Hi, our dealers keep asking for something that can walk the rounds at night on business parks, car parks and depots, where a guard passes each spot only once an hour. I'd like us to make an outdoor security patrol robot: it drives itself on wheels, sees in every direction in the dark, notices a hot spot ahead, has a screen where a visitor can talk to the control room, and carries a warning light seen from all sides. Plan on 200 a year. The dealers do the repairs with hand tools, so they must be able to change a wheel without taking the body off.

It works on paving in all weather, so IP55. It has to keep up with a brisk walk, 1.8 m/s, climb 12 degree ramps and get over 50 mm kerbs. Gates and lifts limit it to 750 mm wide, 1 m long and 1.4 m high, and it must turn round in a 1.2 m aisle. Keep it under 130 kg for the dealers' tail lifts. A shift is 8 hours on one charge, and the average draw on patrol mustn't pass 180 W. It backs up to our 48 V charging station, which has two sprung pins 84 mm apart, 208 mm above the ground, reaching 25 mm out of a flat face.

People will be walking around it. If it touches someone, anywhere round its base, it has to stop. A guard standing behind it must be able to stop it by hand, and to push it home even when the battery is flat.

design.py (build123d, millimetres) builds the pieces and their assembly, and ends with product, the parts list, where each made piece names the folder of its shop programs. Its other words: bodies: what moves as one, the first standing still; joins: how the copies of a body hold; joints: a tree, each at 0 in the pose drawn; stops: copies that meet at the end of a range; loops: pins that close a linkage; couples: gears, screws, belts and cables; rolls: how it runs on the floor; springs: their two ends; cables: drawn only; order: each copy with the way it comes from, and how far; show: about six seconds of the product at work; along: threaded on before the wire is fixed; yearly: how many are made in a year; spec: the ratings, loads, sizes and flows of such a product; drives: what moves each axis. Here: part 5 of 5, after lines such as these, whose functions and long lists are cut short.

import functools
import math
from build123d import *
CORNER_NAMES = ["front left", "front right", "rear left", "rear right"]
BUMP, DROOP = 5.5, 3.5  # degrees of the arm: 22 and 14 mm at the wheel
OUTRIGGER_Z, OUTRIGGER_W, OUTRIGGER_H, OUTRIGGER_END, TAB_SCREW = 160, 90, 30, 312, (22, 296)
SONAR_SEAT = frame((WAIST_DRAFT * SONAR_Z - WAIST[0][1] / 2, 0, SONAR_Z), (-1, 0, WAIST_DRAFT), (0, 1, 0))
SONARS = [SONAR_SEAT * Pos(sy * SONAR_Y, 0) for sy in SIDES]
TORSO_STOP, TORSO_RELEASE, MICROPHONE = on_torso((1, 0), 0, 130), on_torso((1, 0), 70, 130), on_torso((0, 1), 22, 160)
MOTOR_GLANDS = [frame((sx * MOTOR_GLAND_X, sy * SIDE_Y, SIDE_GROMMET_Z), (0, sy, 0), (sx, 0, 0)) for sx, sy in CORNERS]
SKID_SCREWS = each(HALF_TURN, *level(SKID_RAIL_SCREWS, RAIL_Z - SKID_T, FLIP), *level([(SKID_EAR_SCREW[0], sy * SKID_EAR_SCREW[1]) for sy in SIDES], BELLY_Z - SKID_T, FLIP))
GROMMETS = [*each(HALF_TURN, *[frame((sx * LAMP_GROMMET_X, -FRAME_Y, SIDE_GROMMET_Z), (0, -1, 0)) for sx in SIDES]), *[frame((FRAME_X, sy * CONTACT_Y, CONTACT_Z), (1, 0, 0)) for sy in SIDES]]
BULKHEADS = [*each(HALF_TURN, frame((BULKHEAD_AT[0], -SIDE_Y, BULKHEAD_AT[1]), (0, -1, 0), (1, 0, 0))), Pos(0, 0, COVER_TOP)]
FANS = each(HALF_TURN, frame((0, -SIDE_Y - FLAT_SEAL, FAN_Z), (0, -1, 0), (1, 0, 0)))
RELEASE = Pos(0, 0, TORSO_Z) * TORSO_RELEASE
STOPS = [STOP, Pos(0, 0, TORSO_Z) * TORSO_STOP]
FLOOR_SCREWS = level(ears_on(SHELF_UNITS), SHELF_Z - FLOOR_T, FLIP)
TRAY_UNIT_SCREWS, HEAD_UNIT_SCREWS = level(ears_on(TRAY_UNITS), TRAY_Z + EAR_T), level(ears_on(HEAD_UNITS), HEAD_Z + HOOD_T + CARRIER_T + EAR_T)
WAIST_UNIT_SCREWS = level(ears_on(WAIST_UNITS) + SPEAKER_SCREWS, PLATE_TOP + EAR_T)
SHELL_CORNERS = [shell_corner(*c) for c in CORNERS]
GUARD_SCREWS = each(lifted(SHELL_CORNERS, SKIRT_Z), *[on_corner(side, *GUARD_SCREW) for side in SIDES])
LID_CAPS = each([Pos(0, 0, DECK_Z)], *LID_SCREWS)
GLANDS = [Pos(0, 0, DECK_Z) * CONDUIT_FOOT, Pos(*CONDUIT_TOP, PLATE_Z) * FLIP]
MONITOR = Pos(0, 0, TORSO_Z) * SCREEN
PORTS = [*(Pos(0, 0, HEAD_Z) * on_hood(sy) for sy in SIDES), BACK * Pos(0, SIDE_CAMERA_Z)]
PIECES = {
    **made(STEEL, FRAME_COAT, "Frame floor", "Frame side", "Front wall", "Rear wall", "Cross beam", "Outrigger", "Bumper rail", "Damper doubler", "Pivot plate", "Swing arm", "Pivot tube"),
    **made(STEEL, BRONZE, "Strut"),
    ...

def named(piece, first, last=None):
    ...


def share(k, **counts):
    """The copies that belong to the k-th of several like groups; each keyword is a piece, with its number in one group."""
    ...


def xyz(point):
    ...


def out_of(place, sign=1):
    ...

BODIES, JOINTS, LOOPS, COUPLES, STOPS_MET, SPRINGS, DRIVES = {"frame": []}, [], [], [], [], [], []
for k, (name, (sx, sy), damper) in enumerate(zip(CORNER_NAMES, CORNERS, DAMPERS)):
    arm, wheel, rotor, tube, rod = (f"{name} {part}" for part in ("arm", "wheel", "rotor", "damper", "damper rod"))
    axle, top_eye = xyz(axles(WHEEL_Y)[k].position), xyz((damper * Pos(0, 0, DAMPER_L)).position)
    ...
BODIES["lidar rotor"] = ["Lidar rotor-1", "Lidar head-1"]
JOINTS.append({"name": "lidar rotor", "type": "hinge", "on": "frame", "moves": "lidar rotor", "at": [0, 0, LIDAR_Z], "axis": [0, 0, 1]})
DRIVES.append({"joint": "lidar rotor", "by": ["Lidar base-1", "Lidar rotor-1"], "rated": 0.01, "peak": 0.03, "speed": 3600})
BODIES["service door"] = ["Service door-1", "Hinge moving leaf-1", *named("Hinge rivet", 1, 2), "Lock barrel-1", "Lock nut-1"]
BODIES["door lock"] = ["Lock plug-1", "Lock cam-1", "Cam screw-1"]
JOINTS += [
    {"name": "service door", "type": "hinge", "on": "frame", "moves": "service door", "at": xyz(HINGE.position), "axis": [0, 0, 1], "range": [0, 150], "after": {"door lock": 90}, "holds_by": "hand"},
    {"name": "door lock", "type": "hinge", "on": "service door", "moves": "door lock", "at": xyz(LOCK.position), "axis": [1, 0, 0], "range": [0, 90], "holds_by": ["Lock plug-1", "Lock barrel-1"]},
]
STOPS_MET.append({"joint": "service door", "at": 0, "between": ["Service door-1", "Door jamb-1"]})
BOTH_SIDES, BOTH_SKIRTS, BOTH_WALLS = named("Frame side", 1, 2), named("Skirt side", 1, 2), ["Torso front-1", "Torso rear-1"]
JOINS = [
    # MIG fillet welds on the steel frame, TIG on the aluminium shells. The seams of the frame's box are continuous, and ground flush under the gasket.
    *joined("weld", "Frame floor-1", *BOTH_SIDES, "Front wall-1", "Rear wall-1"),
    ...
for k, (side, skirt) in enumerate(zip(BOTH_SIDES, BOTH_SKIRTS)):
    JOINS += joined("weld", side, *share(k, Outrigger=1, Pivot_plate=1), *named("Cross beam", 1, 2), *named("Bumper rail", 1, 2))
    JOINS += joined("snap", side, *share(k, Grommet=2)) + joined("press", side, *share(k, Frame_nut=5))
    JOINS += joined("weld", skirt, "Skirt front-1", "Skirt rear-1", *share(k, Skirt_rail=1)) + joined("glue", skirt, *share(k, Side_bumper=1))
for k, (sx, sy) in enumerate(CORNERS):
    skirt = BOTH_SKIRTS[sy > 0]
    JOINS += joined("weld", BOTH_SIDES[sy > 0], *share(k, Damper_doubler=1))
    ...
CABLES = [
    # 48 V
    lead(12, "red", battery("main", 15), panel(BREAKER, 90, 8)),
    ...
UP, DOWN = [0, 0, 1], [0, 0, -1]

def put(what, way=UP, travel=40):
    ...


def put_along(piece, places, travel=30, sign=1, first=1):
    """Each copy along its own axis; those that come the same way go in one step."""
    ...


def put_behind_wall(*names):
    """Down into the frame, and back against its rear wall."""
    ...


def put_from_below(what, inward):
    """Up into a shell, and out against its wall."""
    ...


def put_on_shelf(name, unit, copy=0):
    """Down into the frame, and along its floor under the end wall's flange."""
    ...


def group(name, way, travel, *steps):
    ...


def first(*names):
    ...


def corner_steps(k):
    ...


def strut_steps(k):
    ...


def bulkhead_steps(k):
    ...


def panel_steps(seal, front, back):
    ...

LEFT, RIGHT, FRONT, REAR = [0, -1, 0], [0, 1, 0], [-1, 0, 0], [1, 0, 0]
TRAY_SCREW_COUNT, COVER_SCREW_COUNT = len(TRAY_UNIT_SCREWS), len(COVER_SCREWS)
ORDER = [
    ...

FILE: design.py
    *group("front wall", FRONT, 170, first("Front wall-1"), put(named("Frame nut", 11, 12), DOWN, 180)),
    *group("rear wall", REAR, 170, first("Rear wall-1"), put(named("Frame nut", 13, 14), DOWN, 180)),
    *(step for k, (out, inward) in enumerate(((LEFT, RIGHT), (RIGHT, LEFT)))
      for step in group(f"frame side {k + 1}", out, 40, first(BOTH_SIDES[k]), put(share(k, Frame_nut=5), DOWN, 280),
                        put([f"Damper doubler-{k + 1}", f"Damper doubler-{k + 3}"], inward), put(share(k, Pivot_plate=1), out))),
    put(named("Cross beam", 1, 2)), put("Outrigger-1", LEFT), put("Outrigger-2", RIGHT), put(named("Bumper rail", 1, 2), DOWN),
    *put_along("Grommet", GROMMETS, 15), put(named("Drain valve", 1, 2), DOWN, 15),
    *(step for k, gland in enumerate(MOTOR_GLANDS) for step in (put(share(k, Motor_gland=1, Motor_gland_ring=1), out_of(gland), 20), put(f"Gland nut-{k + 3}", out_of(gland, -1), 20))),
    *panel_steps(3, ["Breaker collar-1", "Breaker knob-1"], "Breaker body-1"), *panel_steps(4, ["Charge socket-1", "Charge socket cap-1"], "Charge socket back-1"),
    *panel_steps(5, ["Key collar-1", "Key barrel-1"], "Key contacts-1"), *panel_steps(6, ["Rescue inlet-1", "Rescue inlet cap-1"], "Rescue inlet back-1"),
    *panel_steps(1, ["Stop collar-1", "Stop head-1"], "Stop contacts-1"),
    put("Block gasket-1", REAR), put(named("Gasket stop", COVER_SCREW_COUNT + 5, COVER_SCREW_COUNT + 6), REAR),
    *group("dock contacts", REAR, 40, first("Contact block-1"), put(named("Contact pad", 1, 2), REAR), put(named("Pad screw", 1, 4), FRONT, 50)), put_behind_wall(*named("Block screw", 1, 2)),
    put_on_shelf("Precharger-1", "precharger"), put_on_shelf("Contactor-1", "contactor"), put_on_shelf("Charge diodes-1", "diodes"),
    put_on_shelf("Shunt regulator-1", "shunt"), put_on_shelf("Base converter-1", "converter"), *(put_on_shelf(f"Servo driver-{k + 1}", "driver", k) for k in range(4)),
    put_on_shelf("Safety controller-1", "safety"), put("Fuse block-1", UP, 180), *(put(named(piece, 1, len(FLOOR_SCREWS)), DOWN, 110) for piece in ("Floor seal", "Floor screw")),
    *bulkhead_steps(0), *bulkhead_steps(1),
    *(step for k in range(4) for step in corner_steps(k)),
    put(named("Skid plate", 1, 2), DOWN, 60), put(named("Skid washer", 1, len(SKID_SCREWS)), DOWN), put(named("Skid screw", 1, len(SKID_SCREWS)), DOWN),
    put("Battery-1", UP, 280), put(named("Battery pad", 1, 2), UP, 140), put("Electronics tray-1", UP, 180), put(named("Tray screw", 1, 4)),
    put(["Navigation computer-1", "Inertial unit-1"], UP, 180), put(named("Unit screw", 1, TRAY_SCREW_COUNT)),
    put(named("Board post", 1, 4)), put("Distribution board-1", UP, 120), put(named("Board screw", 1, 4)),
    *put_along("Fan gasket", FANS), *put_along("Fan", FANS), *put_along("Fan filter", FANS), *put_along("Fan screw", [fan for fan in FANS for _ in range(4)], 40),
    *group("base shell", UP, 380,
           first("Deck-1"), put("Skirt side-1", DOWN), put("Skirt side-2", DOWN), put("Skirt front-1", FRONT), put("Skirt rear-1", REAR), put("Door jamb-1", DOWN, 250),
           *(step for k in (1, 2) for step in group(f"skirt rail {k}", DOWN, 100, first(f"Skirt rail-{k}"), put([f"Tab nut-{k}", f"Tab nut-{k + 2}"]))),
           *put_along("Lid nut", LID_CAPS, sign=-1), *put_along("Corner nut", GUARD_SCREWS, 10, -1),
           *(put_from_below(copy, Plane(corner).x_dir * -100) for k, corner in enumerate(SHELL_CORNERS) for copy in share(k, Lens_tape=1, Light_lens=1)),
           put_from_below(["Hinge fixed leaf-1", "Hinge moving leaf-1"], (-20, 0, 0)), put(named("Hinge rivet", 3, 4), REAR), put("Service door-1", REAR), put(named("Hinge rivet", 1, 2), REAR),
           put(["Lock barrel-1", "Lock plug-1"], REAR), put("Lock nut-1", FRONT), {"put": ["Lock cam-1"], "path": [[-2.5, 0, 0], [0, 20, 0], [-40, 0, 0]]}, put("Cam screw-1", FRONT),
           put("Side bumper-1", LEFT), put("Side bumper-2", RIGHT), put("End bumper-1", REAR, 110), put("End bumper-2", FRONT, 110),
           *(put(f"Bumper corner-{k + 1}", xyz(Plane(corner).x_dir), 60) for k, corner in enumerate(SHELL_CORNERS)), *put_along("Corner sleeve", GUARD_SCREWS), *put_along("Corner screw", GUARD_SCREWS),
           put(["Conduit gland-1", "Conduit gland ring-1"], out_of(GLANDS[0])), put("Gland nut-1", out_of(GLANDS[0], -1)), put("Conduit seal-1", out_of(GLANDS[0], -1))),
    *({"put": [f"Rail shim-{k + 1}"], "path": [[OUTRIGGER_W, 0, 0], [0, 0, -100]]} for k in range(2)), put(named("Tab washer", 1, 4), DOWN), put(named("Tab screw", 1, 4), DOWN),
    *put_along("Cable plug", BULKHEADS[:2], 20),
    put("Cover gasket-1", UP, 60), put(named("Gasket stop", 1, COVER_SCREW_COUNT)),
    *group("frame cover", UP, 60, first("Frame cover-1"), put(named("Cover nut", 1, 4), DOWN), *bulkhead_steps(2)),
    put(named("Cover screw", 1, COVER_SCREW_COUNT)), put(named("Lidar post", 1, 4)),
    *group("deck lid", UP, 100, first("Deck lid-1"), put(named("Lid limiter", 1, 4))), *put_along("Lid cap", LID_CAPS), *put_along("Lid screw", LID_CAPS),
    put("Cable plug-3", UP, 100),
    *group("lidar", UP, 40, first("Lidar pedestal-1"), put(["Lidar base-1", "Lidar rotor-1", "Lidar head-1", "Lidar window-1", "Lidar cap-1"]), put(named("Lidar screw", 1, 3), DOWN)),
    put(named("Pedestal screw", 1, 4)),
    put(named("Foot spacer", 1, 4)),
    *group("waist frame", UP, 200,
           first("Waist plate-1"), put(["Conduit gland-2", "Conduit gland ring-2"], DOWN), put("Gland nut-2"), put("Waist seal-1"),
           *(step for k in range(4) for step in strut_steps(k)), put(named("Strut screw", 1, 8))),
    *(step for k in range(4) for step in (put(share(k, Foot_cap=1), UP, 20), put(share(k, Foot_screw=1), UP, 60))),
    {"put": ["Conduit-1"], "in_place": "threaded"},
    put(["Waist converter-1", "Router-1", "Media computer-1", "Air sensor-1", "Sensor hub-1", *named("Drop sensor", 1, 4), *named("Speaker", 1, 2)]), put(named("Waist unit screw", 1, len(WAIST_UNIT_SCREWS))),
    put(named("Waist pillar", 1, 4)),
    *group("waist cover", UP, 130, first("Waist cover-1"), put("Sonar bezel-1", out_of(SONAR_SEAT)), *put_along("Ultrasonic sensor", SONARS), put("Torso seal-1")),
    *group("torso", UP, 40,
           first("Torso floor-1"), put(named("Torso nut", 1, 4)), put("Torso front-1"), put("Torso rear-1", RIGHT, 400), put("Torso top-1"), put("Neck half-1"), put("Neck half-2"),
           *group("neck top", UP, 20, first("Neck top-1"), put(named("Neck nut", 1, 4), DOWN)),
           put(["Screen case-1", "Screen seal-1", "Screen glass-1"], out_of(MONITOR)), put(named("Screen screw", 1, 4), out_of(MONITOR, -1), 340), put_from_below("Microphone-1", Plane(MICROPHONE).z_dir * -110),
           put("Panel seal-2", out_of(STOPS[1])), put(["Stop collar-2", "Stop head-2"], out_of(STOPS[1])), put("Stop contacts-2", out_of(STOPS[1], -1)),
           put("Panel seal-7", out_of(RELEASE)), put(["Release collar-1", "Release head-1"], out_of(RELEASE)), put("Release contacts-1", out_of(RELEASE, -1))),
    put(named("Torso washer", 1, 4), DOWN), put(named("Torso bolt", 1, 4), DOWN, 125),
    put("Neck gasket-1"), put(named("Gasket stop", COVER_SCREW_COUNT + 1, COVER_SCREW_COUNT + 4)),
    *group("camera carrier", UP, 40,
           first("Camera carrier-1"), put(named("Hood nut", 1, 4)), put("Head face-1", FRONT), put("Face seal-1", REAR), put("Head seal-1", REAR), put(named("Eye hood", 1, 2), REAR, 60),
           put(["Thermal camera-1", "Thermal window-1"], REAR), put(["Front camera-1", "Front lens-1", *named("Illuminator", 1, 4)], REAR), put(named("Camera screw", 1, 8), REAR),
           put(["Camera switch-1", "Head junction-1"]), put(named("Unit screw", TRAY_SCREW_COUNT + 1, TRAY_SCREW_COUNT + len(HEAD_UNIT_SCREWS)))),
    put(named("Neck screw", 1, 4)),
    *group("head hood", REAR, 460,
           first("Head hood-1"), put("Head back-1", REAR),
           *(step for k, port in enumerate(PORTS) for step in (put(share(k, Port_camera=1, Port_lens=2), out_of(port), 50), put(share(k, Port_ring_nut=1), out_of(port, -1), 45))),
           put(named("Bar foot", 1, 2)), put(["Light bar base-1", *named("Light bar pad", 1, 2), "Red dome-1", "Blue dome-1", "Red lamp-1", "Blue lamp-1"]), put(named("Bar screw", 1, 4), DOWN, 50), put("Antenna-1")),
    put(named("Hood screw", 1, 4), DOWN, 20), put(named("Face screw", 1, 2), DOWN, 20),
]


def arms(*degrees):
    return {f"{name} arm": angle for name, angle in zip(CORNER_NAMES, degrees)}


product = {
    "name": "Outdoor security patrol robot",
    "yearly": 200,
    "pieces": PIECES,
    "bodies": BODIES,
    "joins": JOINS,
    "joints": JOINTS,
    "stops": STOPS_MET,
    "loops": LOOPS,
    "couples": COUPLES,
    "springs": SPRINGS,
    "drives": DRIVES,
    "rolls": {"along": FRONT, "wheels": [[f"{name} wheel", f"Tyre-{k + 1}"] for k, name in enumerate(CORNER_NAMES)]},
    "cables": CABLES,
    "order": ORDER,
    "show": [
        {"light": True, "move": {"lidar rotor": 360}, "seconds": 0.6},
        {"move": {"roll": 500, "lidar rotor": 1080}, "seconds": 1.5},
        {"move": {"roll": 700, "lidar rotor": 1440, **arms(BUMP - 0.5, BUMP - 0.5, 0, 0)}, "seconds": 0.7},
        {"move": {"roll": 1000, "lidar rotor": 1800, **arms(0, 0, BUMP - 0.5, BUMP - 0.5)}, "seconds": 0.9},
        {"move": {"roll": 1200, "lidar rotor": 2160, **arms(0, 0, 0, 0)}, "seconds": 0.7},
        {"move": {"roll": 0, "lidar rotor": 2880}, "seconds": 2},
    ],
    "spec": {"size": [875, 675, 1270], "grams": 105000, "volts": 48, "watts": 180, "ip": 55, "run_hours": 8},
}
